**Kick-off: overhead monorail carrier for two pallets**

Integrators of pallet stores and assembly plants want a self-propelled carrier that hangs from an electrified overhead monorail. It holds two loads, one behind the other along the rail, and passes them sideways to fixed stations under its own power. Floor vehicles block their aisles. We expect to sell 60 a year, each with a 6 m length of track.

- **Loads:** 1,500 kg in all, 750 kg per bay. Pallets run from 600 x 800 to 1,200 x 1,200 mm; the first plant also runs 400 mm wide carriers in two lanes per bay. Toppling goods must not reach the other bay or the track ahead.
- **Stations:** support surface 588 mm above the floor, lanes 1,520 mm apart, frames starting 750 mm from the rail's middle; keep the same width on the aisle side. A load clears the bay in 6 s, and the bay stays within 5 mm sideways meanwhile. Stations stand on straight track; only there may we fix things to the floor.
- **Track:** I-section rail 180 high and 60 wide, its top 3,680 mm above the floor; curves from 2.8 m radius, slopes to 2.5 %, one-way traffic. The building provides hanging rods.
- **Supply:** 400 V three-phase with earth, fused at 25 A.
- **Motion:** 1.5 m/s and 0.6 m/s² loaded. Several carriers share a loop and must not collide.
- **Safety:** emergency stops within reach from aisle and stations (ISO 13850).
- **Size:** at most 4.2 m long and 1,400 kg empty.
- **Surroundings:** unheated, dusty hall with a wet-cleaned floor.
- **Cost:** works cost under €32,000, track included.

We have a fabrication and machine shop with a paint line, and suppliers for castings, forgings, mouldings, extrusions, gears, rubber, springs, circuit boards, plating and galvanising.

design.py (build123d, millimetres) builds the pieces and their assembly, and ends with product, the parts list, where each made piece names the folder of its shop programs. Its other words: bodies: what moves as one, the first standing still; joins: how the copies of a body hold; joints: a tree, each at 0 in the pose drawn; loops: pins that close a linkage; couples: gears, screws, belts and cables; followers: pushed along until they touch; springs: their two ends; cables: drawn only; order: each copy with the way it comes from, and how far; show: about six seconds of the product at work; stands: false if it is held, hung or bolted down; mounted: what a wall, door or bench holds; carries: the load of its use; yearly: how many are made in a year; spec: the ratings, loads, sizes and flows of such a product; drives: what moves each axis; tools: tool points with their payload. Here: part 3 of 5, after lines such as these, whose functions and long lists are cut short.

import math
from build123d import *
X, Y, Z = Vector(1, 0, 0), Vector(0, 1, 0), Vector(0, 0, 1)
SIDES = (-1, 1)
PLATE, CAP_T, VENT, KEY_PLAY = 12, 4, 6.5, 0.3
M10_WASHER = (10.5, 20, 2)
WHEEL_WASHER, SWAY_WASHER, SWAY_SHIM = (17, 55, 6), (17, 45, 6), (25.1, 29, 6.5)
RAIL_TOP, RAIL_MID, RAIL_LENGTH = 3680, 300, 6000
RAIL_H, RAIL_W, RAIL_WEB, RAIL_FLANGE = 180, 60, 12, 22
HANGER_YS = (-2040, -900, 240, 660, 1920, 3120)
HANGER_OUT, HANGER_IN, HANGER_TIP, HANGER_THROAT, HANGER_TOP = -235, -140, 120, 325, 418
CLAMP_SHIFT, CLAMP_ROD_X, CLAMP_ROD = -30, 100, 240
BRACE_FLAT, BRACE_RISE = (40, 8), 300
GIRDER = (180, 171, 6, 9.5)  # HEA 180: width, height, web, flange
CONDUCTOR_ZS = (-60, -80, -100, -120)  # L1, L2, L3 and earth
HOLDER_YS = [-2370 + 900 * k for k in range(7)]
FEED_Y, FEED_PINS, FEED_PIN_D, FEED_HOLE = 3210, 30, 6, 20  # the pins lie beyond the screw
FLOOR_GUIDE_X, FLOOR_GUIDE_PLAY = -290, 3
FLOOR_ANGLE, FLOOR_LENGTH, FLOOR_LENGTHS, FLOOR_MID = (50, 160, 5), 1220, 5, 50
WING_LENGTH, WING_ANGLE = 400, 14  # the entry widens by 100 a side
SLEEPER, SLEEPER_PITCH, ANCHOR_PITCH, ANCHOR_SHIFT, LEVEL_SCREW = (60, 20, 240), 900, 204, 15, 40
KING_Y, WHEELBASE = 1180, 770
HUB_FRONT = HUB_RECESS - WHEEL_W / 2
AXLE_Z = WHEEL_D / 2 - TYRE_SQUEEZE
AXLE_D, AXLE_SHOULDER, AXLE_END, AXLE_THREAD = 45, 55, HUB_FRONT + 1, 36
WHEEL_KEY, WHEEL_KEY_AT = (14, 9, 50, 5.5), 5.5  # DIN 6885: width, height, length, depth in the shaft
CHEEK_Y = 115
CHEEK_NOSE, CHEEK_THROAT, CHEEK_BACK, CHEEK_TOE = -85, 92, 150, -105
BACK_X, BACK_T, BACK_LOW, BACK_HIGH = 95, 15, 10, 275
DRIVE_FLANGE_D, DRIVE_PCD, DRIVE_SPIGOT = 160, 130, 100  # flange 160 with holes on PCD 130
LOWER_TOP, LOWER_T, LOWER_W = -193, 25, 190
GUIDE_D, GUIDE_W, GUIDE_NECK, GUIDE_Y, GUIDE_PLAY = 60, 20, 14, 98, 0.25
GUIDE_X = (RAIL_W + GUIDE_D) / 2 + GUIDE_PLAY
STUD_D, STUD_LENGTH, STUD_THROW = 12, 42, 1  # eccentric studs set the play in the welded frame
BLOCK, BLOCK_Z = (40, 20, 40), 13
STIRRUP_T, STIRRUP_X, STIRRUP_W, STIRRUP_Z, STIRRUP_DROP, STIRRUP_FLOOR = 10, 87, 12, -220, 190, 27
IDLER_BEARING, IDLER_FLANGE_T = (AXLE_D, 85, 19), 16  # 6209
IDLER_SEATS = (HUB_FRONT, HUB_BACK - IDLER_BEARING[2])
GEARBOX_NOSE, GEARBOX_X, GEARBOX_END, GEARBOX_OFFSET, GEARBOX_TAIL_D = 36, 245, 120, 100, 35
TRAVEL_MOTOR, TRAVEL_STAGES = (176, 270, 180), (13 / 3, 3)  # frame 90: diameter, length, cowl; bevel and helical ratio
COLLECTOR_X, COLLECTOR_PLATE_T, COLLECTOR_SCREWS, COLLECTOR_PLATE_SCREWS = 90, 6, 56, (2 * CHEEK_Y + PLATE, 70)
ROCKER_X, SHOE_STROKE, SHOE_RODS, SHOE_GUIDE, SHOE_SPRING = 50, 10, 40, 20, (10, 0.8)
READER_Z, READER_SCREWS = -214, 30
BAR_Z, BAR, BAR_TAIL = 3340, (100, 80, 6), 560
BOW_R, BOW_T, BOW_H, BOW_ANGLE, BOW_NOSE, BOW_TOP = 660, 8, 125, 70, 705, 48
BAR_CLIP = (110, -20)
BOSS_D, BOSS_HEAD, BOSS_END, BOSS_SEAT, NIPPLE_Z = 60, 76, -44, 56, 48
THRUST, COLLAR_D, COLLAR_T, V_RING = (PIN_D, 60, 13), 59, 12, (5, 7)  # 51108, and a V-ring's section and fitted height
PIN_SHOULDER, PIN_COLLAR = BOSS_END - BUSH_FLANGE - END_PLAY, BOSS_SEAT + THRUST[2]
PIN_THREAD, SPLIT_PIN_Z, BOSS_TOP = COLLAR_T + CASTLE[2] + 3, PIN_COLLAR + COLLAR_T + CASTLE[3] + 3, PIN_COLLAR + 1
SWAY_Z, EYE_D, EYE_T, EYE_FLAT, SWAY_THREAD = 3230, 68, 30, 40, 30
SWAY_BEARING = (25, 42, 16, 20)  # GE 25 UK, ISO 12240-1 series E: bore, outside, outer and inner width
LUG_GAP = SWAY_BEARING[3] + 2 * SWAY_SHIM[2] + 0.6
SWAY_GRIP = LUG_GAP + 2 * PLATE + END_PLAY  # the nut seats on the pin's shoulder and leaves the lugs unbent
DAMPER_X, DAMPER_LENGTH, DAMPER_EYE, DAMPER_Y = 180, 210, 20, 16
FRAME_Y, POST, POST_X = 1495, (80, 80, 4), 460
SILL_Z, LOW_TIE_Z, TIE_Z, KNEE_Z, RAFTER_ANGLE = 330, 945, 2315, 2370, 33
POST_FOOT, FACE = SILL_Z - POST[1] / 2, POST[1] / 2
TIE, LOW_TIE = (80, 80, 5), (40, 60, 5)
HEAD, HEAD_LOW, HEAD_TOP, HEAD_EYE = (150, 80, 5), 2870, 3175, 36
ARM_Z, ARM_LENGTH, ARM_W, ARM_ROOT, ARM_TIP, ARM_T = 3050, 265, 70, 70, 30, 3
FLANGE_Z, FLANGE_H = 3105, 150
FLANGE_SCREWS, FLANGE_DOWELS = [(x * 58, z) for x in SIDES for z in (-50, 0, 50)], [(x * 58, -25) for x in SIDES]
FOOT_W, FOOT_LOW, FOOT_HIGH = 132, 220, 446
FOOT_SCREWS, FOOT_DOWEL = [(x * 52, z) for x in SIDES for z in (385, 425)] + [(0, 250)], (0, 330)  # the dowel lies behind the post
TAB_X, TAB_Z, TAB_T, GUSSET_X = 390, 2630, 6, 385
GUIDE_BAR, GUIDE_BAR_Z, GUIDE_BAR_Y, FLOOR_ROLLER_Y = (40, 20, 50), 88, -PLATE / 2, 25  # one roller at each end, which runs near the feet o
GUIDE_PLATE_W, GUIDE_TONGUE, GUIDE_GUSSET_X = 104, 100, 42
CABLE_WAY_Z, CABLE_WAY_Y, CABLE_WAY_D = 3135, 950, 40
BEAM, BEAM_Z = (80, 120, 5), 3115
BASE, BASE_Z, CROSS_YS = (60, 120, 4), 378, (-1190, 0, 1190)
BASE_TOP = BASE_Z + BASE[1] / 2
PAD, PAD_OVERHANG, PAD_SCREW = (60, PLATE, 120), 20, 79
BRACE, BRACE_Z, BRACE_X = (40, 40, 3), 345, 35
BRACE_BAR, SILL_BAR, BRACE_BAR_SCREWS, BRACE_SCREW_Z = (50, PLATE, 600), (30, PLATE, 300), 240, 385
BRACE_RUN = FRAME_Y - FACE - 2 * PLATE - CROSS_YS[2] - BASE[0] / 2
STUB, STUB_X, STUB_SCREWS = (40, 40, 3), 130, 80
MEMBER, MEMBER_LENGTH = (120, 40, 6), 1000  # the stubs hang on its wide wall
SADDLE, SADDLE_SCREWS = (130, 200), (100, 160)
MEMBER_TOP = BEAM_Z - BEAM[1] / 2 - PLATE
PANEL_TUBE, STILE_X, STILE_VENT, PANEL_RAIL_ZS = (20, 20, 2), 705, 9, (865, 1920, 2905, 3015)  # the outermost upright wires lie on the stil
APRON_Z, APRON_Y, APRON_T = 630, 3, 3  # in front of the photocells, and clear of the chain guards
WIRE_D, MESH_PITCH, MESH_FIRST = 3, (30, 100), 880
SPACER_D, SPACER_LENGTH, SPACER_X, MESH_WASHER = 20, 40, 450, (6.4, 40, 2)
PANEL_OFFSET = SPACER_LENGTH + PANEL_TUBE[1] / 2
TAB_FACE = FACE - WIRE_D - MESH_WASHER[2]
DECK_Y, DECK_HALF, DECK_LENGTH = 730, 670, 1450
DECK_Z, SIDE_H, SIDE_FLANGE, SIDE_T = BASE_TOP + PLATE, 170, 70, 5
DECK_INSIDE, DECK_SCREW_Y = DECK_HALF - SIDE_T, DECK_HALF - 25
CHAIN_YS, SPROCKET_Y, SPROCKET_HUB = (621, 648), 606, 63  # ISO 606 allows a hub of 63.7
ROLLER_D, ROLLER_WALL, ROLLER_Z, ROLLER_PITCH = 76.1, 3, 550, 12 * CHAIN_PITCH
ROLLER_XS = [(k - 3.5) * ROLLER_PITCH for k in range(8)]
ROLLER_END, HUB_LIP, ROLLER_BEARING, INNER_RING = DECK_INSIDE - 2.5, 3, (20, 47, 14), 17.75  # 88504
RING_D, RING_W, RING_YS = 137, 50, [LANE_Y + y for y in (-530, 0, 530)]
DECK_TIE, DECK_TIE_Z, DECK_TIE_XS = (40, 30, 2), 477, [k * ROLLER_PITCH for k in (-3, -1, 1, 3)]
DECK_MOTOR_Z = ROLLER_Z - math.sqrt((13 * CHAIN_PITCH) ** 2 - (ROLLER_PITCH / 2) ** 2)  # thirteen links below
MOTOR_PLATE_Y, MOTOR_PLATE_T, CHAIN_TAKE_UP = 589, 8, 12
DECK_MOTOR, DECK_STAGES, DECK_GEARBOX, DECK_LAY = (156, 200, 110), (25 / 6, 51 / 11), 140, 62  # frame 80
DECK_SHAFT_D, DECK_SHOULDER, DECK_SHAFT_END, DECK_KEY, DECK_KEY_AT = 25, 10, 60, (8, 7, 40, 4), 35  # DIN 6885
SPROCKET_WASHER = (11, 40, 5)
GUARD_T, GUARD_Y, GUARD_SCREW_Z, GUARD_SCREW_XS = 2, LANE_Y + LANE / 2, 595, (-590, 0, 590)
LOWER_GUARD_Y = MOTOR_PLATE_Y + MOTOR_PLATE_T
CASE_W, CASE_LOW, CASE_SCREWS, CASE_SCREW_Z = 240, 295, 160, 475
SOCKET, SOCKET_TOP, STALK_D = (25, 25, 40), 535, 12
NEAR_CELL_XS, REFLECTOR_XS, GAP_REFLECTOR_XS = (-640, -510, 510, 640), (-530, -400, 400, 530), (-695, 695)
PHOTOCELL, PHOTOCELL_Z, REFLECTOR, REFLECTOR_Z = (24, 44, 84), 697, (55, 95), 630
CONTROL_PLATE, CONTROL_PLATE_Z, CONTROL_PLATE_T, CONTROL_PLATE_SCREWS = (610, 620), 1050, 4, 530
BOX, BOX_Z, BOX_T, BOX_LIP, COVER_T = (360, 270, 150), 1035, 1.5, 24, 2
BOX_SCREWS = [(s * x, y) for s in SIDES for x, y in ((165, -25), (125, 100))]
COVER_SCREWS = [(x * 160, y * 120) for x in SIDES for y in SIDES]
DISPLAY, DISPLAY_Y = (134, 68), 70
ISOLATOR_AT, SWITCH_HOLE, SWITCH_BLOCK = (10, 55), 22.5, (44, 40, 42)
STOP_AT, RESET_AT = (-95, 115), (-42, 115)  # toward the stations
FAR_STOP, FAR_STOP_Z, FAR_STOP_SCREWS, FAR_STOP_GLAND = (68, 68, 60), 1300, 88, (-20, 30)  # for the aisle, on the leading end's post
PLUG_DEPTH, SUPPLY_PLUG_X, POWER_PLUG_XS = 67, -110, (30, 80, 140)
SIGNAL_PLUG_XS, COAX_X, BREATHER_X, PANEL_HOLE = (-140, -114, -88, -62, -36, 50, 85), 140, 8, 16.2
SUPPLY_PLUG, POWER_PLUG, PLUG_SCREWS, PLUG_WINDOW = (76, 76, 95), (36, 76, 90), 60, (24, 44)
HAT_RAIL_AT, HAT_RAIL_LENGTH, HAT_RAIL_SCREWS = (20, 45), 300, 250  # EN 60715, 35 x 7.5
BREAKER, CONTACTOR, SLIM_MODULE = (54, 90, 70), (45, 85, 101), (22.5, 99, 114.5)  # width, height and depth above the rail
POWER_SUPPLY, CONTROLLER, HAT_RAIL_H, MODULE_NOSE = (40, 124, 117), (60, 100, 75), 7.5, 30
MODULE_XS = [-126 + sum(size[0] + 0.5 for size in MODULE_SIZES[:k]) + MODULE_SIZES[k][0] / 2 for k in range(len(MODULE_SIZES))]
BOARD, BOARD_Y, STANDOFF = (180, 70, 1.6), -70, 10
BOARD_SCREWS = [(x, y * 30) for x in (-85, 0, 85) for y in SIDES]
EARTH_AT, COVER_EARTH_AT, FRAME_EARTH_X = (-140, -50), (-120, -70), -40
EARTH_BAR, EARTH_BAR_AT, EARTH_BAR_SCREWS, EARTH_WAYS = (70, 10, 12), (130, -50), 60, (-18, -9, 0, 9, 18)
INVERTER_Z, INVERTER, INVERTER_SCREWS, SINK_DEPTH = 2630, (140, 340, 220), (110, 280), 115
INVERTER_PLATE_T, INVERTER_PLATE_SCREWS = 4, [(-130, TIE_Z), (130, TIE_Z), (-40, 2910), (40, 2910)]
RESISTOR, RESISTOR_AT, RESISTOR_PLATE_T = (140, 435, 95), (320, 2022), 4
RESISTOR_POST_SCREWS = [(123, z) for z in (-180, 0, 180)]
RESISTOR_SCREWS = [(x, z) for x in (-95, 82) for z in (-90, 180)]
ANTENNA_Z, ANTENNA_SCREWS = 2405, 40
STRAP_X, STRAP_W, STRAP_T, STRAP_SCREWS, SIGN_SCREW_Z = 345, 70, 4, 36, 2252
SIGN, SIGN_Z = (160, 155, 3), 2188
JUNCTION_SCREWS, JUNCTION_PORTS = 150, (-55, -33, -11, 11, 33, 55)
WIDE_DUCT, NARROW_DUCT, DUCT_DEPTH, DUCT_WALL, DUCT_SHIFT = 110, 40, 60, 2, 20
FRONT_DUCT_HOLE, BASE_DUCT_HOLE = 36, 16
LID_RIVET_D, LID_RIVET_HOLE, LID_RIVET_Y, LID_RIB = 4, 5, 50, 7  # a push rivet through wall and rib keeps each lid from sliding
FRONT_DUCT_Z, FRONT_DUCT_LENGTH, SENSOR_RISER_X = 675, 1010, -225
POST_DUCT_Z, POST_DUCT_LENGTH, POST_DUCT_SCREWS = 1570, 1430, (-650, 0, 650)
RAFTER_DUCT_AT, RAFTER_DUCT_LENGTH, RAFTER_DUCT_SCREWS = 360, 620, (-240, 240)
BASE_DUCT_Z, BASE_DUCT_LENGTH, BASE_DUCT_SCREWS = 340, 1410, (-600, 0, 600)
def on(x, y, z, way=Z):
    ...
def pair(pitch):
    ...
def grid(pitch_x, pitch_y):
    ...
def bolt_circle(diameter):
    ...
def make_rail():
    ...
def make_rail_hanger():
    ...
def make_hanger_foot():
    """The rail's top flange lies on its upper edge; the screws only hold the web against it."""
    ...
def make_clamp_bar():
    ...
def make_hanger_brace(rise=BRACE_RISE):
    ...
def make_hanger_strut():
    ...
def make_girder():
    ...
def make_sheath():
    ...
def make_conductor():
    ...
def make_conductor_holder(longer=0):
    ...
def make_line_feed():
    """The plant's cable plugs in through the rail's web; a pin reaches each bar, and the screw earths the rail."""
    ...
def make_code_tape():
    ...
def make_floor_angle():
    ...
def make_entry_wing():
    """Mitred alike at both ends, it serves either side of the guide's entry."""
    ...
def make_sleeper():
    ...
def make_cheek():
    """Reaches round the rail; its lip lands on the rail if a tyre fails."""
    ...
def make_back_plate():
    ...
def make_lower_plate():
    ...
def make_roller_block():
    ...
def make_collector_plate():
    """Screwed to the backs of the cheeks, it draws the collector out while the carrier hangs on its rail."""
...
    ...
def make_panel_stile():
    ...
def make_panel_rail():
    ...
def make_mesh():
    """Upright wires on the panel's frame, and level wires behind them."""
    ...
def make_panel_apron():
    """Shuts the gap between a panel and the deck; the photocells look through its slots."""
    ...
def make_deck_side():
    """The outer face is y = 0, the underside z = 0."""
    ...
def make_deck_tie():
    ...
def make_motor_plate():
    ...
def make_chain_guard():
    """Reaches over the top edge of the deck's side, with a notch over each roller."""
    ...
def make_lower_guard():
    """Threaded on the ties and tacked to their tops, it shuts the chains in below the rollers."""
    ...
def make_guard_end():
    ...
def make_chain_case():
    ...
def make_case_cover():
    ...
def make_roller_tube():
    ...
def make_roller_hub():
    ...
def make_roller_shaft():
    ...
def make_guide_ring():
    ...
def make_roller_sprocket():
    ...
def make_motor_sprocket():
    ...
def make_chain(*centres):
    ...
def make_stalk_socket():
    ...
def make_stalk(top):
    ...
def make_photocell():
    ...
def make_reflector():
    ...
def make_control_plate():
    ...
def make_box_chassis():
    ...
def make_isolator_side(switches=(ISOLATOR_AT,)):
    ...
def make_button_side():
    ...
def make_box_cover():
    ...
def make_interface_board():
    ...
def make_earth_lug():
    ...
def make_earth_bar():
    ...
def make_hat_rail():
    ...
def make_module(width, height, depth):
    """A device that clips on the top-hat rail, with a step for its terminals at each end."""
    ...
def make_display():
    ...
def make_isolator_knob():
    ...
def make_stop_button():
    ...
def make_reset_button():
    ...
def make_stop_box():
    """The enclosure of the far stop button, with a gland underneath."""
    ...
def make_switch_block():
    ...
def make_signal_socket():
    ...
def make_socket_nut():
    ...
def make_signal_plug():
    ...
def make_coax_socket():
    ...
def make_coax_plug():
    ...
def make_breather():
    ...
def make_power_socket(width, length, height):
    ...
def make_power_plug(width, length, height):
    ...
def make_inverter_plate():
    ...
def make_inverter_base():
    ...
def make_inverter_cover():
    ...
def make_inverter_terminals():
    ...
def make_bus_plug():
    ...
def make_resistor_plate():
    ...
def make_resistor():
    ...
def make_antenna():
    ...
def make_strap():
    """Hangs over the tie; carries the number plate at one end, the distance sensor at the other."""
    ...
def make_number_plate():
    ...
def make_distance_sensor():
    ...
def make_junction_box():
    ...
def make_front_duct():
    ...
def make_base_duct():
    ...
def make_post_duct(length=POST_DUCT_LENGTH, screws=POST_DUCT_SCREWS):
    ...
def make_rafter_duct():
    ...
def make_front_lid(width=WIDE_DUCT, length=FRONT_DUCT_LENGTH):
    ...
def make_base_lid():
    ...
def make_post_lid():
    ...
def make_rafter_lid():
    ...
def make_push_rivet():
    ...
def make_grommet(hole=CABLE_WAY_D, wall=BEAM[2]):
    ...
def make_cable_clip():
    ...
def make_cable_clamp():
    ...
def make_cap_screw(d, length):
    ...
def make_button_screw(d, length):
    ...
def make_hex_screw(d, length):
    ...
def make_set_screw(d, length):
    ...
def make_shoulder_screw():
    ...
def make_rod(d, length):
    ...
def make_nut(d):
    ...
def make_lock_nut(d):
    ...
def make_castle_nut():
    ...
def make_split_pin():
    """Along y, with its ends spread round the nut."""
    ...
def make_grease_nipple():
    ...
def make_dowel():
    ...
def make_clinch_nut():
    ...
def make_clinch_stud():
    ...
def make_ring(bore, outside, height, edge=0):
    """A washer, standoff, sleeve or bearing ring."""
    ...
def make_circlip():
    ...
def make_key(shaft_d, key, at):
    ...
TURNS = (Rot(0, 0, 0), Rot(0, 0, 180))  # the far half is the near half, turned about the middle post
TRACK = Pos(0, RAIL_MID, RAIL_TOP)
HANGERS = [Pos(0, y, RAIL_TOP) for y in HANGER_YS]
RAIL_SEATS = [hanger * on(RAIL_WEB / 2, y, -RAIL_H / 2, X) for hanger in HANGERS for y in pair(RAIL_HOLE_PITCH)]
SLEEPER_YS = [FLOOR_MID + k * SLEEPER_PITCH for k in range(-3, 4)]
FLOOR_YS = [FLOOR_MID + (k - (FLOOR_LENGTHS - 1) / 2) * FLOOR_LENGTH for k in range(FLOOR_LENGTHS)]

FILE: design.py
FLOOR_SIDES = [(s, Pos(FLOOR_GUIDE_X + s * (GUIDE_D / 2 + FLOOR_GUIDE_PLAY), 0, SLEEPER[1]), turn * on(0, 0, 0, -Y)) for s, turn in zip(SIDES, TURNS[::-1])]
LEVELLERS = [Pos(FLOOR_GUIDE_X + x, y - ANCHOR_SHIFT, 0) for y in SLEEPER_YS for x in pair(ANCHOR_PITCH)]
TROLLEY_YS = [s * KING_Y + y for s in SIDES for y in pair(WHEELBASE)]
TROLLEYS = [Pos(0, y, RAIL_TOP) for y in TROLLEY_YS]
AXLES = [trolley * on(0, 0, AXLE_Z, X) for trolley in TROLLEYS]
TRAVEL_LAYS = [trolley * on(GEARBOX_X, GEARBOX_END, AXLE_Z, Y) for trolley in TROLLEYS[:2]]
TRAVEL_MOTORS = [Pos(0, 0, GEARBOX_OFFSET) * lay for lay in TRAVEL_LAYS]
BARS = [turn * Pos(0, -KING_Y, BAR_Z) for turn in TURNS]
KINGS = [Pos(0, s * KING_Y, BAR_Z) for s in SIDES]
SWIVELS = [on(0, y, BAR_Z, -Z) for y in TROLLEY_YS] + KINGS
SWAYS = [Pos(0, s * KING_Y, SWAY_Z) for s in SIDES]
SWAY_PINS = [sway * on(0, -LUG_GAP / 2 - PLATE, 0, Y) for sway in SWAYS]
ENDS = [turn * Pos(0, -FRAME_Y, 0) for turn in TURNS]
NEAR, FAR = ENDS
RAFTER = Pos(POST_X, 0, KNEE_Z) * Rot(0, -RAFTER_ANGLE, 0)
GUIDES = [trolley * Plane((x, y, z), x_dir=(0, -y, 0), z_dir=way).location for trolley in TROLLEYS for z, way in ((BLOCK_Z, -Z), (LOWER_TOP, Z)) for x, y in grid(2 * GUIDE_X, 2 * GUIDE_Y)]
FLOOR_BRACKETS = [Pos(FLOOR_GUIDE_X, 0, GUIDE_BAR_Z) * end for end in ENDS]
GUIDES += [bracket * Plane((0, FLOOR_ROLLER_Y, 0), x_dir=-Y, z_dir=-Z).location for bracket in FLOOR_BRACKETS]
GUIDE_GRIPS = ([BLOCK[1]] * 4 + [LOWER_T] * 4) * len(TROLLEYS) + [GUIDE_BAR[1]] * 2
COLLECTOR = TROLLEYS[2] * on(CHEEK_BACK, 0, -RAIL_H / 2, X)
SHOES = [TROLLEYS[2] * Pos(0, 0, z) for z in CONDUCTOR_ZS]
PANELS = [end * Pos(0, FACE + PANEL_OFFSET, 0) for end in ENDS] + [turn * Pos(0, MEMBER[0] / 2 + PANEL_OFFSET, 0) for turn in TURNS]
SPACERS = [panel * on(s * SPACER_X, -PANEL_OFFSET, PANEL_RAIL_ZS[row], Y) for panel, upper in zip(PANELS, (1, 1, 3, 3)) for row in (0, upper) for s in SIDES]
TAB_SPACERS = [end * on(s * TAB_X, TAB_FACE, TAB_Z, Y) for end in ENDS for s in SIDES]
DECKS = [turn * Pos(0, -DECK_Y, 0) for turn in TURNS]
DECK_PADS = [Pos(s * POST_X, d * DECK_Y + y, BASE_TOP) * turn for s, turn in zip(SIDES, TURNS) for d in SIDES for y in pair(2 * DECK_SCREW_Y)]
STUB_PADS = [Pos(s * STUB_X, 0, BASE_TOP) for s in SIDES]
ROLLERS = [deck * on(x, 0, ROLLER_Z, Y) for deck in DECKS for x in ROLLER_XS]
RINGED = (0, 2, 4, 6, 9, 11, 13, 15)  # every other roller, counted from the aisle
ROLLER_SEATS = [roller * on(0, 0, s * (ROLLER_END - ROLLER_BEARING[2]), Z * s) for roller in ROLLERS for s in SIDES]
LOOPS = (0, 1, 2, 4, 5, 6)  # the rollers that a short chain joins to their next
DECK_DRIVES = [deck * on(0, MOTOR_PLATE_Y, DECK_MOTOR_Z, Y) for deck in DECKS]
DECK_MOTORS = [deck * on(0, MOTOR_PLATE_Y - DECK_GEARBOX, DECK_MOTOR_Z, -Y) for deck in DECKS]
STALK_Y = DECK_HALF + SOCKET[1] / 2
CELL_SOCKETS = [deck * Pos(x, -STALK_Y, SOCKET_TOP) * TURNS[1] for deck, xs in zip(DECKS, (NEAR_CELL_XS, REFLECTOR_XS)) for x in xs]
GAP_BEAM = 2 * (DECK_Y + STALK_Y)  # the two outermost cells look along both decks, past the ends of the pallets
CELL_TARGETS = [(GAP_REFLECTOR_XS[0], GAP_BEAM), *[(x, 2 * STALK_Y) for x in REFLECTOR_XS[::3]], (GAP_REFLECTOR_XS[1], GAP_BEAM), *[(x, 2 * STALK_Y) for x in REFLECTOR_XS]]
CELL_AIMS = [math.degrees(math.atan2(x - to, beam)) for x, (to, beam) in zip(NEAR_CELL_XS + REFLECTOR_XS, CELL_TARGETS)]
REFLECTOR_SOCKETS = [DECKS[0] * Pos(x, STALK_Y, SOCKET_TOP) for x in REFLECTOR_XS] + [DECKS[1] * Pos(x, -STALK_Y, SOCKET_TOP) * TURNS[1] for x in GAP_REFLECTOR_XS]
CONTROL = NEAR * on(0, FACE - LOW_TIE[0] - CONTROL_PLATE_T, BOX_Z, -Y)
MODULES = [CONTROL * Pos(x, HAT_RAIL_AT[1], BOX_T) for x in MODULE_XS]
SIGNAL_PLUGS = [CONTROL * on(x, BOX[1] / 2, PLUG_DEPTH, Y) for x in SIGNAL_PLUG_XS]
POWER_PLUGS = [CONTROL * on(x, -BOX[1] / 2, PLUG_DEPTH, -Y) for x in (SUPPLY_PLUG_X, *POWER_PLUG_XS)]
COAX, BREATHER = (CONTROL * on(x, BOX[1] / 2, PLUG_DEPTH, Y) for x in (COAX_X, BREATHER_X))
ISOLATOR = CONTROL * on(-BOX[0] / 2, *ISOLATOR_AT, -X)
STOP, RESET = (CONTROL * on(BOX[0] / 2, *at, X) for at in (STOP_AT, RESET_AT))
STOP_BOX = FAR * on(POST_X + DUCT_SHIFT, -FACE, FAR_STOP_Z, -Y)
PLATE_BOLTS = [CONTROL * Pos(x, LOW_TIE_Z - BOX_Z, 0) for x in pair(CONTROL_PLATE_SCREWS)]
EARTHS = [CONTROL * Pos(*EARTH_AT, BOX_T), NEAR * Pos(FRAME_EARTH_X, FACE - LOW_TIE[0] / 2, LOW_TIE_Z + LOW_TIE[1] / 2) * TURNS[1],
          CONTROL * on(*EARTH_AT, -CONTROL_PLATE_T, -Z), CONTROL * on(*COVER_EARTH_AT, BOX[2] - COVER_T, -Z)]
BOX_EARTH, FRAME_EARTH, PLATE_EARTH, COVER_EARTH = EARTHS
INVERTER_SEAT = NEAR * on(0, FACE, INVERTER_Z, -Y)
RESISTOR_SEAT = NEAR * on(RESISTOR_AT[0], -FACE, RESISTOR_AT[1], -Y)
STRAPS = [Pos(-STRAP_X, 0, 0) * end for end in ENDS]
STRAP_FACE = -FACE - STRAP_T
READER = TROLLEYS[1] * on(0, -CHEEK_Y - PLATE, READER_Z, -Y)
JUNCTION = FAR * on(0, FACE - LOW_TIE[0], LOW_TIE_Z, -Y)
DUCTS = [NEAR * Plane((0, -FACE, FRONT_DUCT_Z), x_dir=Z, z_dir=X).location,
         NEAR * Pos(POST_X + DUCT_SHIFT, -FACE, POST_DUCT_Z) * TURNS[1],
         NEAR * RAFTER * Pos(DUCT_SHIFT, -FACE, RAFTER_DUCT_AT) * TURNS[1],
         *[Plane((-POST_X - BASE[0] / 2, y, BASE_DUCT_Z), x_dir=-Z, z_dir=Y).location for y in pair(BASE_DUCT_LENGTH)]]
DUCT_SCREWS = (pair(2 * POST_X), POST_DUCT_SCREWS, RAFTER_DUCT_SCREWS, BASE_DUCT_SCREWS, BASE_DUCT_SCREWS)
DUCT_WIDTHS = (WIDE_DUCT, NARROW_DUCT, NARROW_DUCT, WIDE_DUCT, WIDE_DUCT)
CLIPS = [on(BAR[0] / 2, s * (KING_Y - BAR_CLIP[0]), BAR_Z + BAR_CLIP[1], X) for s in SIDES]
CLIPS += [NEAR * Plane((-POST_X - POST[0] / 2, -DUCT_SHIFT, DECK_Z), x_dir=Z, z_dir=-X).location]

if __name__ == "__main__":
    def copies(piece, places):
        return [place * piece for place in places]

    girder_top = HANGER_TOP + PLATE + GIRDER[1]
    braced = on(HANGER_OUT, (HANGER_YS[2] + HANGER_YS[3]) / 2, RAIL_TOP + 15, -X)
    brace_angle = math.degrees(math.atan2(BRACE_RISE, HANGER_YS[3] - HANGER_YS[2]))
    left_right = TURNS[::-1]
    assembly = Compound(children=[
        TRACK * Pos(0, 0, HANGER_TOP + PLATE) * make_girder(),  # Girder-1
        *copies(make_rail_hanger(), HANGERS),  # Rail hanger
        *copies(make_hanger_foot(), [h * on(-RAIL_WEB / 2, 0, -RAIL_H / 2, X) for h in HANGERS]),  # Hanger foot
        *copies(make_clamp_bar(), [h * Pos(0, CLAMP_SHIFT, z) for z in (HANGER_TOP, girder_top) for h in HANGERS]),  # Clamp bar
        *copies(make_rod(12, CLAMP_ROD), [h * Pos(s * CLAMP_ROD_X, CLAMP_SHIFT, girder_top + (CLAMP_ROD - GIRDER[1]) / 2) for h in HANGERS for s in SIDES]),  # Clamp rod
        *copies(make_lock_nut(12), [h * on(s * CLAMP_ROD_X, CLAMP_SHIFT, z, way) for z, way in ((girder_top + PLATE, Z), (HANGER_TOP, -Z)) for h in HANGERS for s in SIDES]),  # Clamp nut
        braced * make_hanger_strut(),  # Hanger strut-1
        braced * Pos(0, -BRACE_RISE / 2 - 60) * Rot(0, 0, brace_angle) * make_hanger_brace(),  # Hanger brace-1
        TRACK * make_rail(),  # Rail-1
        *copies(make_ring(*M10_WASHER), RAIL_SEATS),  # Rail washer
        *copies(make_cap_screw(10, 30), [seat * Pos(0, 0, M10_WASHER[2]) for seat in RAIL_SEATS]),  # Rail screw
        *copies(make_conductor_holder(), [Pos(0, y, RAIL_TOP) for y in HOLDER_YS]),  # Conductor holder
        Pos(0, FEED_Y, RAIL_TOP) * make_line_feed(),  # Line feed-1
        *copies(make_button_screw(8, 20), [on(-RAIL_WEB / 2, y, RAIL_TOP - RAIL_H / 2, -X) for y in (*HOLDER_YS, FEED_Y)]),  # Holder screw
        *copies(make_sheath(), [TRACK * Pos(0, 0, z) for z in CONDUCTOR_ZS[:3]]),  # Phase sheath
        TRACK * Pos(0, 0, CONDUCTOR_ZS[3]) * make_sheath(),  # Earth sheath-1
        *copies(make_conductor(), [TRACK * Pos(0, 0, z) for z in CONDUCTOR_ZS]),  # Conductor
        TRACK * on(0, 0, -RAIL_H, -Z) * make_code_tape(),  # Code tape-1
        *copies(make_sleeper(), [Pos(FLOOR_GUIDE_X, y, 0) for y in SLEEPER_YS]),  # Sleeper
        *copies(make_hex_screw(12, LEVEL_SCREW), [at * Pos(0, 0, LEVEL_SCREW) for at in LEVELLERS]),  # Levelling screw
        *copies(make_nut(12), [at * Pos(0, 0, SLEEPER[1]) for at in LEVELLERS]),  # Levelling nut
        *copies(make_floor_angle(), [Pos(0, y, 0) * side * lie for y in FLOOR_YS for _, side, lie in FLOOR_SIDES]),  # Floor angle
        *copies(make_entry_wing(), [Pos(0, FLOOR_YS[0] - FLOOR_LENGTH / 2, 0) * side * Rot(0, 0, s * WING_ANGLE) * Pos(0, -WING_LENGTH / 2, 0) * lie for s, side, lie in FLOOR_SIDES]),  # Entry wing

        *copies(make_cheek(), [t * Pos(0, s * (CHEEK_Y + PLATE / 2), 0) for t in TROLLEYS for s in SIDES]),  # Cheek
        *copies(make_back_plate(), [axle * Pos(0, 0, BACK_X) for axle in AXLES]),  # Back plate
        *copies(make_lower_plate(), [t * Pos(0, 0, LOWER_TOP - LOWER_T) for t in TROLLEYS]),  # Lower plate
        *copies(make_roller_block(), [t * turn * Pos(s * GUIDE_X, GUIDE_Y, BLOCK_Z) for t in TROLLEYS for turn in left_right for s in SIDES]),  # Roller block
        *copies(make_swivel_pin(), SWIVELS[:4]),  # Swivel pin
        *copies(make_stirrup(), [t * on(0, s * (CHEEK_Y + PLATE + STIRRUP_T / 2), STIRRUP_Z, -Y) for t in TROLLEYS for s in SIDES]),  # Stirrup
        *copies(make_cap_screw(10, 20), [t * on(x, s * (CHEEK_Y + PLATE + STIRRUP_T), STIRRUP_Z, Y * s) for t in TROLLEYS for s in SIDES for x in pair(2 * STIRRUP_X)]),  # Stirrup screw
        *copies(make_guide_stud(), GUIDES),  # Guide stud
        *copies(make_guide_roller(), GUIDES),  # Guide roller
        *copies(make_lock_nut(12), [guide * on(STUD_THROW, 0, -grip, -Z) for guide, grip in zip(GUIDES, GUIDE_GRIPS)]),  # Guide nut
        *copies(make_wheel_hub(), AXLES[:2]),  # Wheel hub
        *copies(make_tyre(), AXLES[:2]),  # Tyre
        *copies(make_key(AXLE_D, WHEEL_KEY, WHEEL_KEY_AT), AXLES[:2]),  # Wheel key
        *copies(make_ring(*WHEEL_WASHER), [axle * on(0, 0, HUB_FRONT, -Z) for axle in AXLES]),  # Wheel washer

        *copies(make_cap_screw(16, 35), [axle * on(0, 0, HUB_FRONT - WHEEL_WASHER[2], -Z) for axle in AXLES]),  # Wheel screw
        *copies(make_cap_screw(12, 30), [axle * on(x, y, BACK_X, -Z) for axle in AXLES for x, y in bolt_circle(DRIVE_PCD)]),  # Drive screw
        *copies(make_travel_gearbox(), AXLES[:2]),  # Travel gearbox
        *copies(make_travel_shaft(), AXLES[:2]),  # Travel shaft
        *copies(make_travel_layshaft(), TRAVEL_LAYS),  # Travel layshaft
        *copies(make_motor_housing(*TRAVEL_MOTOR), TRAVEL_MOTORS),  # Travel motor
        *copies(make_stator(*TRAVEL_MOTOR), TRAVEL_MOTORS),  # Travel stator
        *copies(make_rotor(*TRAVEL_MOTOR, 25), TRAVEL_MOTORS),  # Travel rotor
        *copies(make_brake(*TRAVEL_MOTOR), TRAVEL_MOTORS),  # Travel brake
        *copies(make_encoder(*TRAVEL_MOTOR), TRAVEL_MOTORS),  # Travel encoder
        *copies(make_cowl(*TRAVEL_MOTOR), TRAVEL_MOTORS),  # Travel cowl
        *copies(make_idler_axle(), AXLES[2:]),  # Idler axle
        *copies(make_idler_hub(), AXLES[2:]),  # Idler hub
        *copies(make_tyre(), AXLES[2:]),  # Idler tyre
        *copies(make_ring(AXLE_D + 0.2, AXLE_SHOULDER, IDLER_SEATS[1] - IDLER_SEATS[0] - IDLER_BEARING[2]), [axle * Pos(0, 0, IDLER_SEATS[0] + IDLER_BEARING[2]) for axle in AXLES[2:]]),  # Idler spacer
        *copies(make_ring(IDLER_BEARING[0], 60, IDLER_BEARING[2], 1), [axle * Pos(0, 0, z) for axle in AXLES[2:] for z in IDLER_SEATS]),  # Idler inner ring
        *copies(make_ring(60.06, *IDLER_BEARING[1:], 1), [axle * Pos(0, 0, z) for axle in AXLES[2:] for z in IDLER_SEATS]),  # Idler outer ring
        COLLECTOR * make_collector_plate(),  # Collector plate-1
        TROLLEYS[2] * make_collector(),  # Collector-1
        *copies(make_collector_arm(), SHOES),  # Collector arm
        *copies(make_ring(SHOE_SPRING[0] - 2 * SHOE_SPRING[1], SHOE_SPRING[0], COLLECTOR_X - ROCKER_X), [shoe * on(ROCKER_X, 0, 0, X) for shoe in SHOES]),  # Collector spring
        COLLECTOR * make_collector_plug(),  # Collector plug-1
        *copies(make_cap_screw(6, 16), [COLLECTOR * Pos(x, y, COLLECTOR_PLATE_T) for x, y in [(x, 0) for x in pair(COLLECTOR_SCREWS)] + grid(*COLLECTOR_PLATE_SCREWS)]),  # Collector screw
        READER * make_code_reader(),  # Code reader-1
        *copies(make_cap_screw(5, 12), [READER * Pos(x, 0, 5) for x in pair(READER_SCREWS)]),  # Reader screw

        *copies(make_load_bar(), BARS),  # Load bar
        *copies(make_bar_cap(), [bar * on(0, BAR_TAIL, 0, Y) for bar in BARS]),  # Bar cap
        *copies(make_bow(), [bar * Pos(0, BOW_R - BOW_NOSE, BOW_TOP) for bar in BARS]),  # Bow
        *copies(make_boss(), SWIVELS),  # Boss
        *copies(make_bush(), SWIVELS),  # Bush
        *copies(make_thrust_seat(), [swivel * Pos(0, 0, BOSS_SEAT) for swivel in SWIVELS]),  # Thrust seat
        *copies(make_thrust_race(), [swivel * Pos(0, 0, BOSS_SEAT) for swivel in SWIVELS]),  # Thrust race
        *copies(make_collar(), [swivel * Pos(0, 0, PIN_COLLAR) for swivel in SWIVELS]),  # Collar
        *copies(make_swivel_seal(), [swivel * Pos(0, 0, BOSS_TOP) for swivel in SWIVELS]),  # Swivel seal
        *copies(make_castle_nut(), [swivel * Pos(0, 0, PIN_COLLAR + COLLAR_T) for swivel in SWIVELS]),  # Swivel nut
        *copies(make_split_pin(), [swivel * Pos(0, 0, SPLIT_PIN_Z) for swivel in SWIVELS]),  # Split pin
        *copies(make_grease_nipple(), [swivel * on(-BOSS_HEAD / 2, 0, NIPPLE_Z, -X) for swivel in SWIVELS]),  # Grease nipple
        *copies(make_king_pin(), KINGS),  # King pin
        *copies(make_damper_arm(), SWAYS),  # Damper arm
        *copies(make_sway_race(), [sway * on(0, 0, 0, Y) for sway in SWAYS]),  # Sway race
        *copies(make_sway_ball(), [sway * on(0, 0, 0, Y) for sway in SWAYS]),  # Sway ball
        *copies(make_circlip(), [sway * on(0, SWAY_BEARING[2] / 2, 0, Y) for sway in SWAYS]),  # Sway circlip
        *copies(make_sway_shim(), [sway * on(0, s * SWAY_BEARING[3] / 2, 0, Y * s) for sway in SWAYS for s in SIDES]),  # Sway shim
        *copies(make_sway_pin(), SWAY_PINS),  # Sway pin
        *copies(make_ring(*SWAY_WASHER), [pin * Pos(0, 0, SWAY_GRIP) for pin in SWAY_PINS]),  # Sway washer
        *copies(make_lock_nut(16), [pin * Pos(0, 0, SWAY_GRIP + SWAY_WASHER[2]) for pin in SWAY_PINS]),  # Sway nut
        *copies(make_damper_tube(), [sway * Pos(DAMPER_X, DAMPER_Y, -DAMPER_LENGTH) for sway in SWAYS]),  # Damper tube
        *copies(make_damper_rod(), [sway * Pos(DAMPER_X, DAMPER_Y, 0) for sway in SWAYS]),  # Damper rod
        *copies(make_shoulder_screw(), [sway * on(DAMPER_X, PLATE / 2, z, Y) for z in (0, -DAMPER_LENGTH) for sway in SWAYS]),  # Damper screw

        *copies(make_post(), [end * turn * Pos(POST_X, 0, POST_FOOT) for end in ENDS for turn in left_right]),  # Post
        *copies(make_rafter(), [end * turn * RAFTER for end in ENDS for turn in left_right]),  # Rafter
        *copies(make_sill(), [end * Pos(0, 0, SILL_Z) for end in ENDS]),  # Sill
        *copies(make_tie(), [end * Pos(0, 0, TIE_Z) for end in ENDS]),  # Tie
        *copies(make_low_tie(), [end * Pos(0, FACE - LOW_TIE[0] / 2, LOW_TIE_Z) for end in ENDS]),  # Low tie
        *copies(make_tie_bush(), [end * on(x, FACE, LOW_TIE_Z, -Y) for end in ENDS for x in pair(CONTROL_PLATE_SCREWS)]),  # Tie bush
        *copies(make_tie_gusset(), [end * on(s * GUSSET_X, FACE, LOW_TIE_Z, Y) for end in ENDS for s in SIDES]),  # Tie gusset
        *copies(make_head(), [end * Pos(0, 0, HEAD_LOW) for end in ENDS]),  # Head
        *copies(make_head_cap(), [end * Pos(0, 0, HEAD_TOP) for end in ENDS]),  # Head cap
        *copies(make_head_arm(), [end * Pos(HEAD[0] / 2, 0, ARM_Z) for end in ENDS]),  # Head arm
        *copies(make_head_flange(), [end * Pos(0, FACE, FLANGE_Z) for end in ENDS]),  # Head flange
        *copies(make_post_foot(), [end * Pos(s * POST_X, FACE, FOOT_LOW) for end in ENDS for s in SIDES]),  # Post foot
        *copies(make_mesh_tab(), [end * Pos(0, TAB_FACE - TAB_T / 2, TAB_Z) * turn * Pos(TAB_X, 0, 0) for end in ENDS for turn in left_right]),  # Mesh tab
        *copies(make_spacer(), SPACERS + TAB_SPACERS),  # Spacer
        *copies(make_guide_plate(), [bracket * Pos(0, 0, GUIDE_BAR[1]) for bracket in FLOOR_BRACKETS]),  # Guide plate
        *copies(make_guide_gusset(), [bracket * Pos(s * GUIDE_GUSSET_X, 0, GUIDE_BAR[1]) for bracket in FLOOR_BRACKETS for s in SIDES]),  # Guide gusset
        *copies(make_guide_bar(), FLOOR_BRACKETS),  # Guide bar
        Pos(0, 0, BEAM_Z) * make_top_beam(),  # Top beam-1
        *copies(make_beam_flange(), [end * Pos(0, FACE + PLATE, FLANGE_Z) for end in ENDS]),  # Beam flange
        *copies(make_cap_screw(10, 25), [end * on(x, FACE + 2 * PLATE, FLANGE_Z + z, Y) for end in ENDS for x, z in FLANGE_SCREWS]),  # Beam screw
        *copies(make_dowel(), [end * on(x, FACE, FLANGE_Z + z, Y) for end in ENDS for x, z in FLANGE_DOWELS]),  # Beam dowel
        *copies(make_sway_lug(), [sway * Pos(0, y, 0) for sway in SWAYS for y in pair(LUG_GAP + PLATE)]),  # Sway lug
        *copies(make_damper_bracket(), [Pos(0, s * KING_Y, BEAM_Z) for s in SIDES]),  # Damper bracket
        *copies(make_base_tube(), [Pos(s * POST_X, 0, BASE_Z) for s in SIDES]),  # Base tube
        *copies(make_cross_tube(), [Pos(0, y, BASE_Z) for y in CROSS_YS]),  # Cross tube
        *copies(make_base_flange(), [end * Pos(s * POST_X, FACE + PLATE, FOOT_LOW) for end in ENDS for s in SIDES]),  # Base flange
        *copies(make_cap_screw(10, 25), [end * on(s * POST_X + x, FACE, z, -Y) for end in ENDS for s in SIDES for x, z in FOOT_SCREWS]),  # Base screw
        *copies(make_dowel(), [end * on(s * POST_X + FOOT_DOWEL[0], FACE, FOOT_DOWEL[1], Y) for end in ENDS for s in SIDES]),  # Base dowel
        *copies(make_base_brace(), [end * Pos(0, FACE + 2 * PLATE + BRACE_RUN, BRACE_Z) * Rot(0, flip, 0) * on(BRACE_X, 0, 0, -Y) * Rot(0, 45, 0) for end in ENDS for flip in (0, 180)]),  # Base brace
        *copies(make_sill_bar(), [end * Pos(0, FACE, BRACE_Z) for end in ENDS]),  # Sill bar
        *copies(make_brace_bar(), [end * Pos(0, FACE + PLATE, BRACE_Z) for end in ENDS]),  # Brace bar
        *copies(make_cap_screw(8, 25), [end * on(x, FACE, BRACE_SCREW_Z, -Y) for end in ENDS for x in pair(BRACE_BAR_SCREWS)]),  # Brace screw
        *copies(make_pad(), DECK_PADS),  # Pad
        *copies(make_stub_pad(), STUB_PADS),  # Stub pad
        *copies(make_stub_foot(), [pad * Pos(0, 0, PLATE) for pad in STUB_PADS]),  # Stub foot
        *copies(make_cap_screw(10, 25), [pad * Pos(x, 0, 2 * PLATE) for pad in STUB_PADS for x in pair(STUB_SCREWS)]),  # Stub screw
        *copies(make_stub(), [Pos(s * STUB_X, 0, DECK_Z + PLATE) for s in SIDES]),  # Stub
        *copies(make_cross_member(), [Pos(0, 0, z) for z in (PANEL_RAIL_ZS[0], MEMBER_TOP - MEMBER[1] / 2)]),  # Cross member
        Pos(0, 0, PANEL_RAIL_ZS[0] + MEMBER[1] / 2) * make_middle_post(),  # Middle post-1
        *copies(make_saddle_plate(), [Pos(0, 0, z) for z in (MEMBER_TOP, BEAM_Z + BEAM[1] / 2)]),  # Saddle plate
        *copies(make_cap_screw(10, 160), [Pos(x, y, BEAM_Z + BEAM[1] / 2 + PLATE) for x, y in grid(*SADDLE_SCREWS)]),  # Saddle screw
        *copies(make_lock_nut(10), [on(x, y, MEMBER_TOP, -Z) for x, y in grid(*SADDLE_SCREWS)]),  # Saddle nut
        *copies(make_panel_stile(), [panel * Pos(s * STILE_X, 0, PANEL_RAIL_ZS[0]) for panel in PANELS for s in SIDES]),  # Panel stile
        *copies(make_panel_rail(), [panel * Pos(0, 0, z) for panel in PANELS for z in PANEL_RAIL_ZS]),  # Panel rail
        *copies(make_panel_apron(), [panel * Pos(0, APRON_Y, APRON_Z) for panel in PANELS]),  # Panel apron
        *copies(make_mesh(), [panel * Pos(0, 0, PANEL_RAIL_ZS[0]) for panel in PANELS]),  # Mesh
        *copies(make_cap_screw(6, 12), [spacer * Pos(0, 0, SPACER_LENGTH + PANEL_TUBE[2]) for spacer in SPACERS]),  # Panel screw
        *copies(make_ring(*MESH_WASHER), [spacer * Pos(0, 0, SPACER_LENGTH + z) for z in (0, MESH_WASHER[2] + WIRE_D) for spacer in TAB_SPACERS]),  # Mesh washer
        *copies(make_button_screw(6, 16), [spacer * Pos(0, 0, SPACER_LENGTH + 2 * MESH_WASHER[2] + WIRE_D) for spacer in TAB_SPACERS]),  # Mesh screw

        *copies(make_deck_side(), [deck * turn * Pos(0, DECK_HALF, DECK_Z) for deck in DECKS for turn in TURNS]),  # Deck side
        *copies(make_deck_tie(), [deck * Pos(x, 0, DECK_TIE_Z) for deck in DECKS for x in DECK_TIE_XS]),  # Deck tie
        *copies(make_cap_screw(10, 16), [pad * Pos(PAD_SCREW, 0, PLATE + SIDE_T) for pad in DECK_PADS]),  # Deck screw
        *copies(make_motor_plate(), [deck * Pos(0, MOTOR_PLATE_Y, DECK_MOTOR_Z) for deck in DECKS]),  # Motor plate
        *copies(make_chain_guard(), [deck * Pos(0, DECK_HALF, DECK_Z + SIDE_H) for deck in DECKS]),  # Chain guard
        *copies(make_button_screw(5, 8), [deck * on(x, DECK_HALF + GUARD_T, GUARD_SCREW_Z, Y) for deck in DECKS for x in GUARD_SCREW_XS]),  # Guard screw
        *copies(make_lower_guard(), [deck * Pos(0, LOWER_GUARD_Y, DECK_Z) for deck in DECKS]),  # Lower guard
        *copies(make_guard_end(), [deck * Pos(x, DECK_INSIDE, DECK_Z + SIDE_T) for deck in DECKS for x in pair(DECK_LENGTH - GUARD_T)]),  # Guard end
        *copies(make_chain_case(), [deck * Pos(0, LOWER_GUARD_Y, CASE_LOW) for deck in DECKS]),  # Chain case
        *copies(make_case_cover(), [deck * Pos(0, DECK_HALF, CASE_LOW) for deck in DECKS]),  # Case cover
        *copies(make_button_screw(5, 8), [deck * on(x, DECK_HALF + GUARD_T, CASE_SCREW_Z, Y) for deck in DECKS for x in pair(CASE_SCREWS)]),  # Case screw
        *copies(make_roller_tube(), ROLLERS),  # Roller tube
        *copies(make_roller_hub(), [roller * Pos(0, 0, -ROLLER_END) for roller in ROLLERS]),  # Roller hub
        *copies(make_roller_sprocket(), [roller * Pos(0, 0, SPROCKET_Y) for roller in ROLLERS]),  # Roller sprocket
        *copies(make_roller_shaft(), ROLLERS),  # Roller shaft
        *copies(make_ring(28.66, *ROLLER_BEARING[1:], 0.6), ROLLER_SEATS),  # Roller outer ring
        *copies(make_ring(ROLLER_BEARING[0], 28.6, INNER_RING), [seat * Pos(0, 0, (ROLLER_BEARING[2] - INNER_RING) / 2) for seat in ROLLER_SEATS]),  # Roller inner ring
        *copies(make_cap_screw(12, 20), [roller * on(0, 0, s * DECK_HALF, Z * s) for roller in ROLLERS for s in SIDES]),  # Roller screw
        *copies(make_guide_ring(), [ROLLERS[k] * Pos(0, 0, y) for k in RINGED for y in RING_YS]),  # Guide ring
        *copies(make_set_screw(8, 25), [ROLLERS[k] * on(0, ROLLER_D / 2 + 25, y, Y) for k in RINGED for y in RING_YS]),  # Ring screw
        *copies(make_chain((0, 0), (ROLLER_PITCH, 0)), [deck * on(ROLLER_XS[k], CHAIN_YS[1 - k % 2], ROLLER_Z, -Y) for deck in DECKS for k in LOOPS]),  # Roller chain
        *copies(make_chain((0, DECK_MOTOR_Z - ROLLER_Z), (ROLLER_XS[4], 0), (ROLLER_XS[3], 0)), [deck * on(0, CHAIN_YS[0], ROLLER_Z, -Y) for deck in DECKS]),  # Motor chain
        *copies(make_deck_gearbox(), DECK_DRIVES),  # Deck gearbox
        *copies(make_deck_shaft(), DECK_DRIVES),  # Deck shaft
        *copies(make_deck_layshaft(), [drive * Pos(DECK_LAY, 0, 0) for drive in DECK_DRIVES]),  # Deck layshaft
        *copies(make_motor_housing(*DECK_MOTOR), DECK_MOTORS),  # Deck motor
        *copies(make_stator(*DECK_MOTOR), DECK_MOTORS),  # Deck stator
        *copies(make_rotor(*DECK_MOTOR, 11), DECK_MOTORS),  # Deck rotor
        *copies(make_brake(*DECK_MOTOR), DECK_MOTORS),  # Deck brake
        *copies(make_cowl(*DECK_MOTOR), DECK_MOTORS),  # Deck cowl
        *copies(make_ring(8.4, 16, 1.6), [drive * Pos(x, y, MOTOR_PLATE_T) for drive in DECK_DRIVES for x, y in bolt_circle(DRIVE_PCD)]),  # Motor washer
        *copies(make_cap_screw(8, 20), [drive * Pos(x, y, MOTOR_PLATE_T + 1.6) for drive in DECK_DRIVES for x, y in bolt_circle(DRIVE_PCD)]),  # Motor screw
        *copies(make_motor_sprocket(), DECK_DRIVES),  # Motor sprocket
        *copies(make_key(DECK_SHAFT_D, DECK_KEY, DECK_KEY_AT), DECK_DRIVES),  # Sprocket key
        *copies(make_ring(*SPROCKET_WASHER), [drive * Pos(0, 0, DECK_SHAFT_END + 1) for drive in DECK_DRIVES]),  # Sprocket washer
        *copies(make_cap_screw(10, 20), [drive * Pos(0, 0, DECK_SHAFT_END + 1 + SPROCKET_WASHER[2]) for drive in DECK_DRIVES]),  # Sprocket screw
        *copies(make_stalk_socket(), CELL_SOCKETS + REFLECTOR_SOCKETS),  # Stalk socket
        *copies(make_set_screw(6, 6), [socket * on(0, STALK_D / 2 + 6, -SOCKET[2] / 2, Y) for socket in CELL_SOCKETS + REFLECTOR_SOCKETS]),  # Stalk screw
        *copies(make_stalk(PHOTOCELL_Z), CELL_SOCKETS),  # Photocell stalk
        *copies(make_photocell(), [socket * Pos(0, 0, PHOTOCELL_Z - SOCKET_TOP) * Rot(0, 0, aim) for socket, aim in zip(CELL_SOCKETS, CELL_AIMS)]),  # Photocell
        *copies(make_stalk(REFLECTOR_Z), REFLECTOR_SOCKETS),  # Reflector stalk
        *copies(make_reflector(), [socket * Pos(0, 0, REFLECTOR_Z - SOCKET_TOP) for socket in REFLECTOR_SOCKETS]),  # Reflector

        CONTROL * make_control_plate(),  # Control plate-1
        *copies(make_ring(*M10_WASHER), PLATE_BOLTS),  # Control plate washer
        *copies(make_hex_screw(10, 25), [bolt * Pos(0, 0, M10_WASHER[2]) for bolt in PLATE_BOLTS]),  # Control plate screw
        CONTROL * make_box_chassis(),  # Box chassis-1
        CONTROL * Pos(-BOX[0] / 2, 0, 0) * make_isolator_side(),  # Isolator side-1
        CONTROL * Pos(BOX[0] / 2 - BOX_T, 0, 0) * make_button_side(),  # Button side-1
        *copies(make_button_screw(4, 6), [CONTROL * Pos(x, y, BOX_T) for x, y in BOX_SCREWS]),  # Box screw
        *copies(make_earth_lug(), EARTHS),  # Earth lug
        CONTROL * Pos(*EARTH_BAR_AT, BOX_T) * make_earth_bar(),  # Earth bar-1
        *copies(make_cap_screw(4, 20), [CONTROL * Pos(*EARTH_BAR_AT, BOX_T + EARTH_BAR[2]) * Pos(x, 0, 0) for x in pair(EARTH_BAR_SCREWS)]),  # Earth bar screw
        BOX_EARTH * Pos(0, 0, 1) * make_button_screw(5, 16),  # Earth screw-1
        FRAME_EARTH * Pos(0, 0, 1) * make_button_screw(5, 8),  # Frame earth screw-1
        COVER_EARTH * on(0, 0, -COVER_T) * make_clinch_stud(),  # Earth stud-1
        *copies(make_lock_nut(5), [earth * Pos(0, 0, 1) for earth in (PLATE_EARTH, COVER_EARTH)]),  # Earth nut
        *copies(make_clinch_nut(), [CONTROL * on(x, y, BOX[2] - COVER_T - BOX_T, -Z) for x, y in COVER_SCREWS]),  # Clinch nut
        CONTROL * Pos(0, 0, BOX[2]) * make_box_cover(),  # Box cover-1
        *copies(make_button_screw(4, 8), [CONTROL * Pos(x, y, BOX[2]) for x, y in COVER_SCREWS]),  # Cover screw
        *copies(make_ring(3, 4.2, STANDOFF), [CONTROL * Pos(x, BOARD_Y + y, 0) for x, y in BOARD_SCREWS]),  # Standoff
        CONTROL * Pos(0, BOARD_Y, STANDOFF) * make_interface_board(),  # Interface board-1
        *copies(make_cap_screw(3, 6), [CONTROL * Pos(x, BOARD_Y + y, STANDOFF + BOARD[2]) for x, y in BOARD_SCREWS]),  # Board screw
        CONTROL * Pos(*HAT_RAIL_AT, BOX_T) * make_hat_rail(),  # Hat rail-1
        *copies(make_button_screw(4, 8), [CONTROL * Pos(*HAT_RAIL_AT, BOX_T + 1) * Pos(x, 0, 0) for x in pair(HAT_RAIL_SCREWS)]),  # Hat rail screw
        MODULES[0] * make_module(*BREAKER),  # Breaker-1
        MODULES[1] * make_module(*CONTACTOR),  # Contactor-1
        *copies(make_module(*SLIM_MODULE), MODULES[2:4]),  # Deck starter
        MODULES[4] * make_module(*POWER_SUPPLY),  # Power supply-1
        MODULES[5] * make_module(*SLIM_MODULE),  # Safety relay-1
        MODULES[6] * make_module(*CONTROLLER),  # Controller-1
        MODULES[7] * make_module(*SLIM_MODULE),  # Radio client-1
        CONTROL * Pos(0, DISPLAY_Y, BOX[2]) * make_display(),  # Display-1
        ISOLATOR * make_isolator_knob(),  # Isolator knob-1
        ISOLATOR * make_switch_block(),  # Isolator-1
        *copies(make_stop_button(), [STOP, STOP_BOX * Pos(0, 0, FAR_STOP[2])]),  # Stop button
        STOP * make_switch_block(),  # Stop contacts-1
        STOP_BOX * make_stop_box(),  # Stop box-1
        *copies(make_cap_screw(4, 8), [STOP_BOX * Pos(0, y, 4) for y in pair(FAR_STOP_SCREWS)]),  # Stop box screw
        RESET * make_reset_button(),  # Reset button-1
        RESET * make_switch_block(),  # Reset contact-1
        *copies(make_signal_socket(), SIGNAL_PLUGS),  # Signal socket
        *copies(make_socket_nut(), [plug * on(0, 0, -BOX_T, -Z) for plug in (*SIGNAL_PLUGS, BREATHER)]),  # Socket nut
        *copies(make_signal_plug(), SIGNAL_PLUGS),  # Signal plug
        BREATHER * make_breather(),  # Breather-1
        COAX * make_coax_socket(),  # Coax socket-1
        COAX * on(0, 0, -BOX_T, -Z) * make_socket_nut(),  # Coax nut-1
        COAX * make_coax_plug(),  # Coax plug-1
        POWER_PLUGS[0] * make_power_socket(*SUPPLY_PLUG),  # Supply socket-1
        POWER_PLUGS[0] * make_power_plug(*SUPPLY_PLUG),  # Supply plug-1
        *copies(make_power_socket(*POWER_PLUG), POWER_PLUGS[1:]),  # Power socket
        *copies(make_power_plug(*POWER_PLUG), POWER_PLUGS[1:]),  # Power plug
        *copies(make_cap_screw(4, 10), [plug * on(0, y, -BOX_T, -Z) for plug in POWER_PLUGS for y in pair(PLUG_SCREWS)]),  # Socket screw
        INVERTER_SEAT * make_inverter_plate(),  # Inverter plate-1
        *copies(make_button_screw(5, 10), [NEAR * on(x, FACE + INVERTER_PLATE_T, z, Y) for x, z in INVERTER_PLATE_SCREWS]),  # Inverter plate screw
        INVERTER_SEAT * make_inverter_base(),  # Inverter base-1
        INVERTER_SEAT * make_inverter_cover(),  # Inverter cover-1
        INVERTER_SEAT * make_inverter_terminals(),  # Inverter terminals-1
        INVERTER_SEAT * make_bus_plug(),  # Bus plug-1
        *copies(make_cap_screw(6, 16), [INVERTER_SEAT * on(x, y, -INVERTER_PLATE_T, -Z) for x, y in grid(*INVERTER_SCREWS)]),  # Inverter screw
        RESISTOR_SEAT * make_resistor_plate(),  # Resistor plate-1
        *copies(make_cap_screw(4, 8), [RESISTOR_SEAT * Pos(x, y, RESISTOR_PLATE_T) for x, y in RESISTOR_POST_SCREWS]),  # Post screw
        *copies(make_cap_screw(5, 10), [NEAR * on(STRAP_X + x, -FACE - RESISTOR_PLATE_T, TIE_Z, -Y) for x in pair(STRAP_SCREWS)]),  # Resistor plate screw
        RESISTOR_SEAT * Pos(0, 0, RESISTOR_PLATE_T) * make_resistor(),  # Resistor-1
        *copies(make_button_screw(4, 6), [RESISTOR_SEAT * Pos(x, y, RESISTOR_PLATE_T + 1.5) for x, y in RESISTOR_SCREWS]),  # Resistor screw
        RESISTOR_SEAT * Pos(0, ANTENNA_Z - RESISTOR_AT[1], RESISTOR_PLATE_T) * make_antenna(),  # Antenna-1
        *copies(make_cap_screw(5, 12), [RESISTOR_SEAT * on(x, ANTENNA_Z - RESISTOR_AT[1], 0, -Z) for x in pair(ANTENNA_SCREWS)]),  # Antenna screw
        *copies(make_strap(), [strap * Pos(0, 0, TIE_Z) for strap in STRAPS]),  # Strap
        *copies(make_cap_screw(5, 10), [strap * on(x, STRAP_FACE, TIE_Z, -Y) for strap in STRAPS for x in pair(STRAP_SCREWS)]),  # Strap screw
        STRAPS[0] * on(0, STRAP_FACE, SIGN_Z, -Y) * make_number_plate(),  # Number plate-1
        *copies(make_button_screw(5, 16), [STRAPS[0] * on(x, STRAP_FACE - SIGN[2], SIGN_SCREW_Z, -Y) for x in pair(STRAP_SCREWS)]),  # Sign screw
        *copies(make_lock_nut(5), [STRAPS[0] * on(x, STRAP_FACE + STRAP_T, SIGN_SCREW_Z, Y) for x in pair(STRAP_SCREWS)]),  # Sign nut
        STRAPS[1] * on(0, STRAP_FACE, SIGN_SCREW_Z, -Y) * make_distance_sensor(),  # Distance sensor-1

        *copies(make_cap_screw(5, 12), [STRAPS[1] * on(x, STRAP_FACE + STRAP_T, SIGN_SCREW_Z, Y) for x in pair(STRAP_SCREWS)]),  # Sensor screw
        JUNCTION * make_junction_box(),  # Junction box-1
        *copies(make_cap_screw(5, 12), [JUNCTION * Pos(x, 0, 6) for x in pair(JUNCTION_SCREWS)]),  # Junction screw
        DUCTS[0] * make_front_duct(),  # Front duct-1
        DUCTS[0] * make_front_lid(),  # Front lid-1
        DUCTS[1] * make_post_duct(),  # Post duct-1
        DUCTS[1] * make_post_lid(),  # Post lid-1
        DUCTS[2] * make_rafter_duct(),  # Rafter duct-1
        DUCTS[2] * make_rafter_lid(),  # Rafter lid-1
        *copies(make_base_duct(), DUCTS[3:]),  # Base duct
        *copies(make_base_lid(), DUCTS[3:]),  # Base lid
        *copies(make_button_screw(4, 6), [duct * on(0, DUCT_WALL, z, Y) for duct, screws in zip(DUCTS, DUCT_SCREWS) for z in screws]),  # Duct screw
        *copies(make_push_rivet(), [duct * on(-width / 2, LID_RIVET_Y, 0, -X) for duct, width in zip(DUCTS, DUCT_WIDTHS)]),  # Lid rivet
        *copies(make_grommet(), [on(BEAM[0] / 2, s * CABLE_WAY_Y, CABLE_WAY_Z, X) for s in SIDES] + [NEAR * on(HEAD[0] / 2, 0, CABLE_WAY_Z, X)]),  # Grommet
        *copies(make_grommet(BASE_DUCT_HOLE, DUCT_WALL), [duct * on(WIDE_DUCT / 2, DUCT_DEPTH / 2, 0, X) for duct in DUCTS[3:]]),  # Duct grommet
        NEAR * on(0, FACE - HEAD[2], CABLE_WAY_Z, Y) * make_ring(CABLE_WAY_D - 2, CABLE_WAY_D + 3.9, HEAD[2] + 2 * PLATE, 1),  # Cable sleeve-1
        *copies(make_cable_clip(), CLIPS[::2]),  # Cable clip
        CLIPS[1] * make_cable_clamp(),  # Cable clamp-1
        *copies(make_cap_screw(4, 8), [clip * Pos(0, 0, 3) for clip in CLIPS]),  # Clip screw
    ])


# ---------------------------------------------------------------- pieces

S235, S355, YELLOW, ZINC = "mild steel S235", "structural steel S355", "#f4cf08 paint", "zinc steel"
MOTOR_GREY, DUCT_GREY, BOX_GREY, BLACK = "#77838f paint", "#66727d plastic", "#d3d8e6 paint", "black plastic"
TRAVEL_DRIVE = "helical-bevel gearbox i = 13, 200 Nm, for 20 kN on the wheel, with release clutch, brake motor 400 V 1.5 kW and encoder"
DECK_DRIVE = "helical gearbox i = 19.3, 130 Nm, with brake motor 400 V 0.55 kW, brake set to 2.5 Nm"
INVERTER_UNIT = "field inverter 400 V 5.5 kW, 12.5 A and 18.7 A peak, for two brake motors, with safe torque off"
WHEEL = "wheel 200 x 56 with cast-on polyurethane tread, 11 kN rolling and 16 kN peak"
TREAD = "#b8683c plastic"


def made(material, finish, *names):
    return {name: {"folder": name.lower().replace(" ", "_"), "material": material, "finish": finish} for name in names}


def standard(what, *names):
    return {name: {"bought": what} for name in names}


def bought(what, *parts):
    """The parts of one unit: name, material, finish, grams and threads."""
    return {name: {"bought": what, "material": material, "finish": finish, "grams": grams, **({"threads": threads} if threads else {})}
            for name, material, finish, grams, *threads in parts}


def thread(d, pitch, start, run, male=False):
    return {"male": male, "d": d, "pitch": pitch, "from": start, "to": tuple(Vector(start) + run)}


pieces = {
    **made("aluminium 6063-T6", "aluminium", "Rail"),
    **made(S355, ZINC, "Rail hanger", "Stirrup"),
    **made(S235, ZINC, "Hanger foot", "Clamp bar", "Hanger strut", "Hanger brace", "Sleeper"),
    **made(S355, ZINC, "Floor angle", "Entry wing"),
    **made(S235, ZINC, "Roller tube", "Roller hub"),
    **made("steel C45", ZINC, "Collar"),
    **made(S235, "steel", "Roller shaft"),
    **made("aluminium 6061-T6", "aluminium", "Guide ring"),
    **made(S355, YELLOW, "Cheek", "Back plate", "Lower plate", "Roller block", "Idler axle", "Load bar", "Boss", "King pin", "Damper arm", "Sway lug", "Damper bracket",
           "Post", "Rafter", "Sill", "Tie", "Head", "Head flange", "Post foot", "Top beam", "Beam flange", "Base tube", "Cross tube", "Base flange", "Middle post", "Cross member", "Saddle plate",
           "Panel stile", "Panel rail"),
    **made(S235, YELLOW, "Collector plate", "Bar cap", "Bow", "Low tie", "Tie bush", "Tie gusset", "Head cap", "Head arm", "Mesh tab", "Spacer", "Guide plate", "Guide gusset",
           "Guide bar", "Base brace", "Brace bar", "Sill bar", "Pad", "Stub pad", "Stub foot", "Stub", "Deck side", "Deck tie", "Motor plate", "Chain guard",
           "Lower guard", "Guard end", "Chain case", "Case cover", "Stalk socket", "Control plate", "Panel apron"),
    **made("alloy steel 42CrMo4", "steel", "Swivel pin", "Sway pin"),
    **made("phosphor bronze", "bronze", "Bush"),
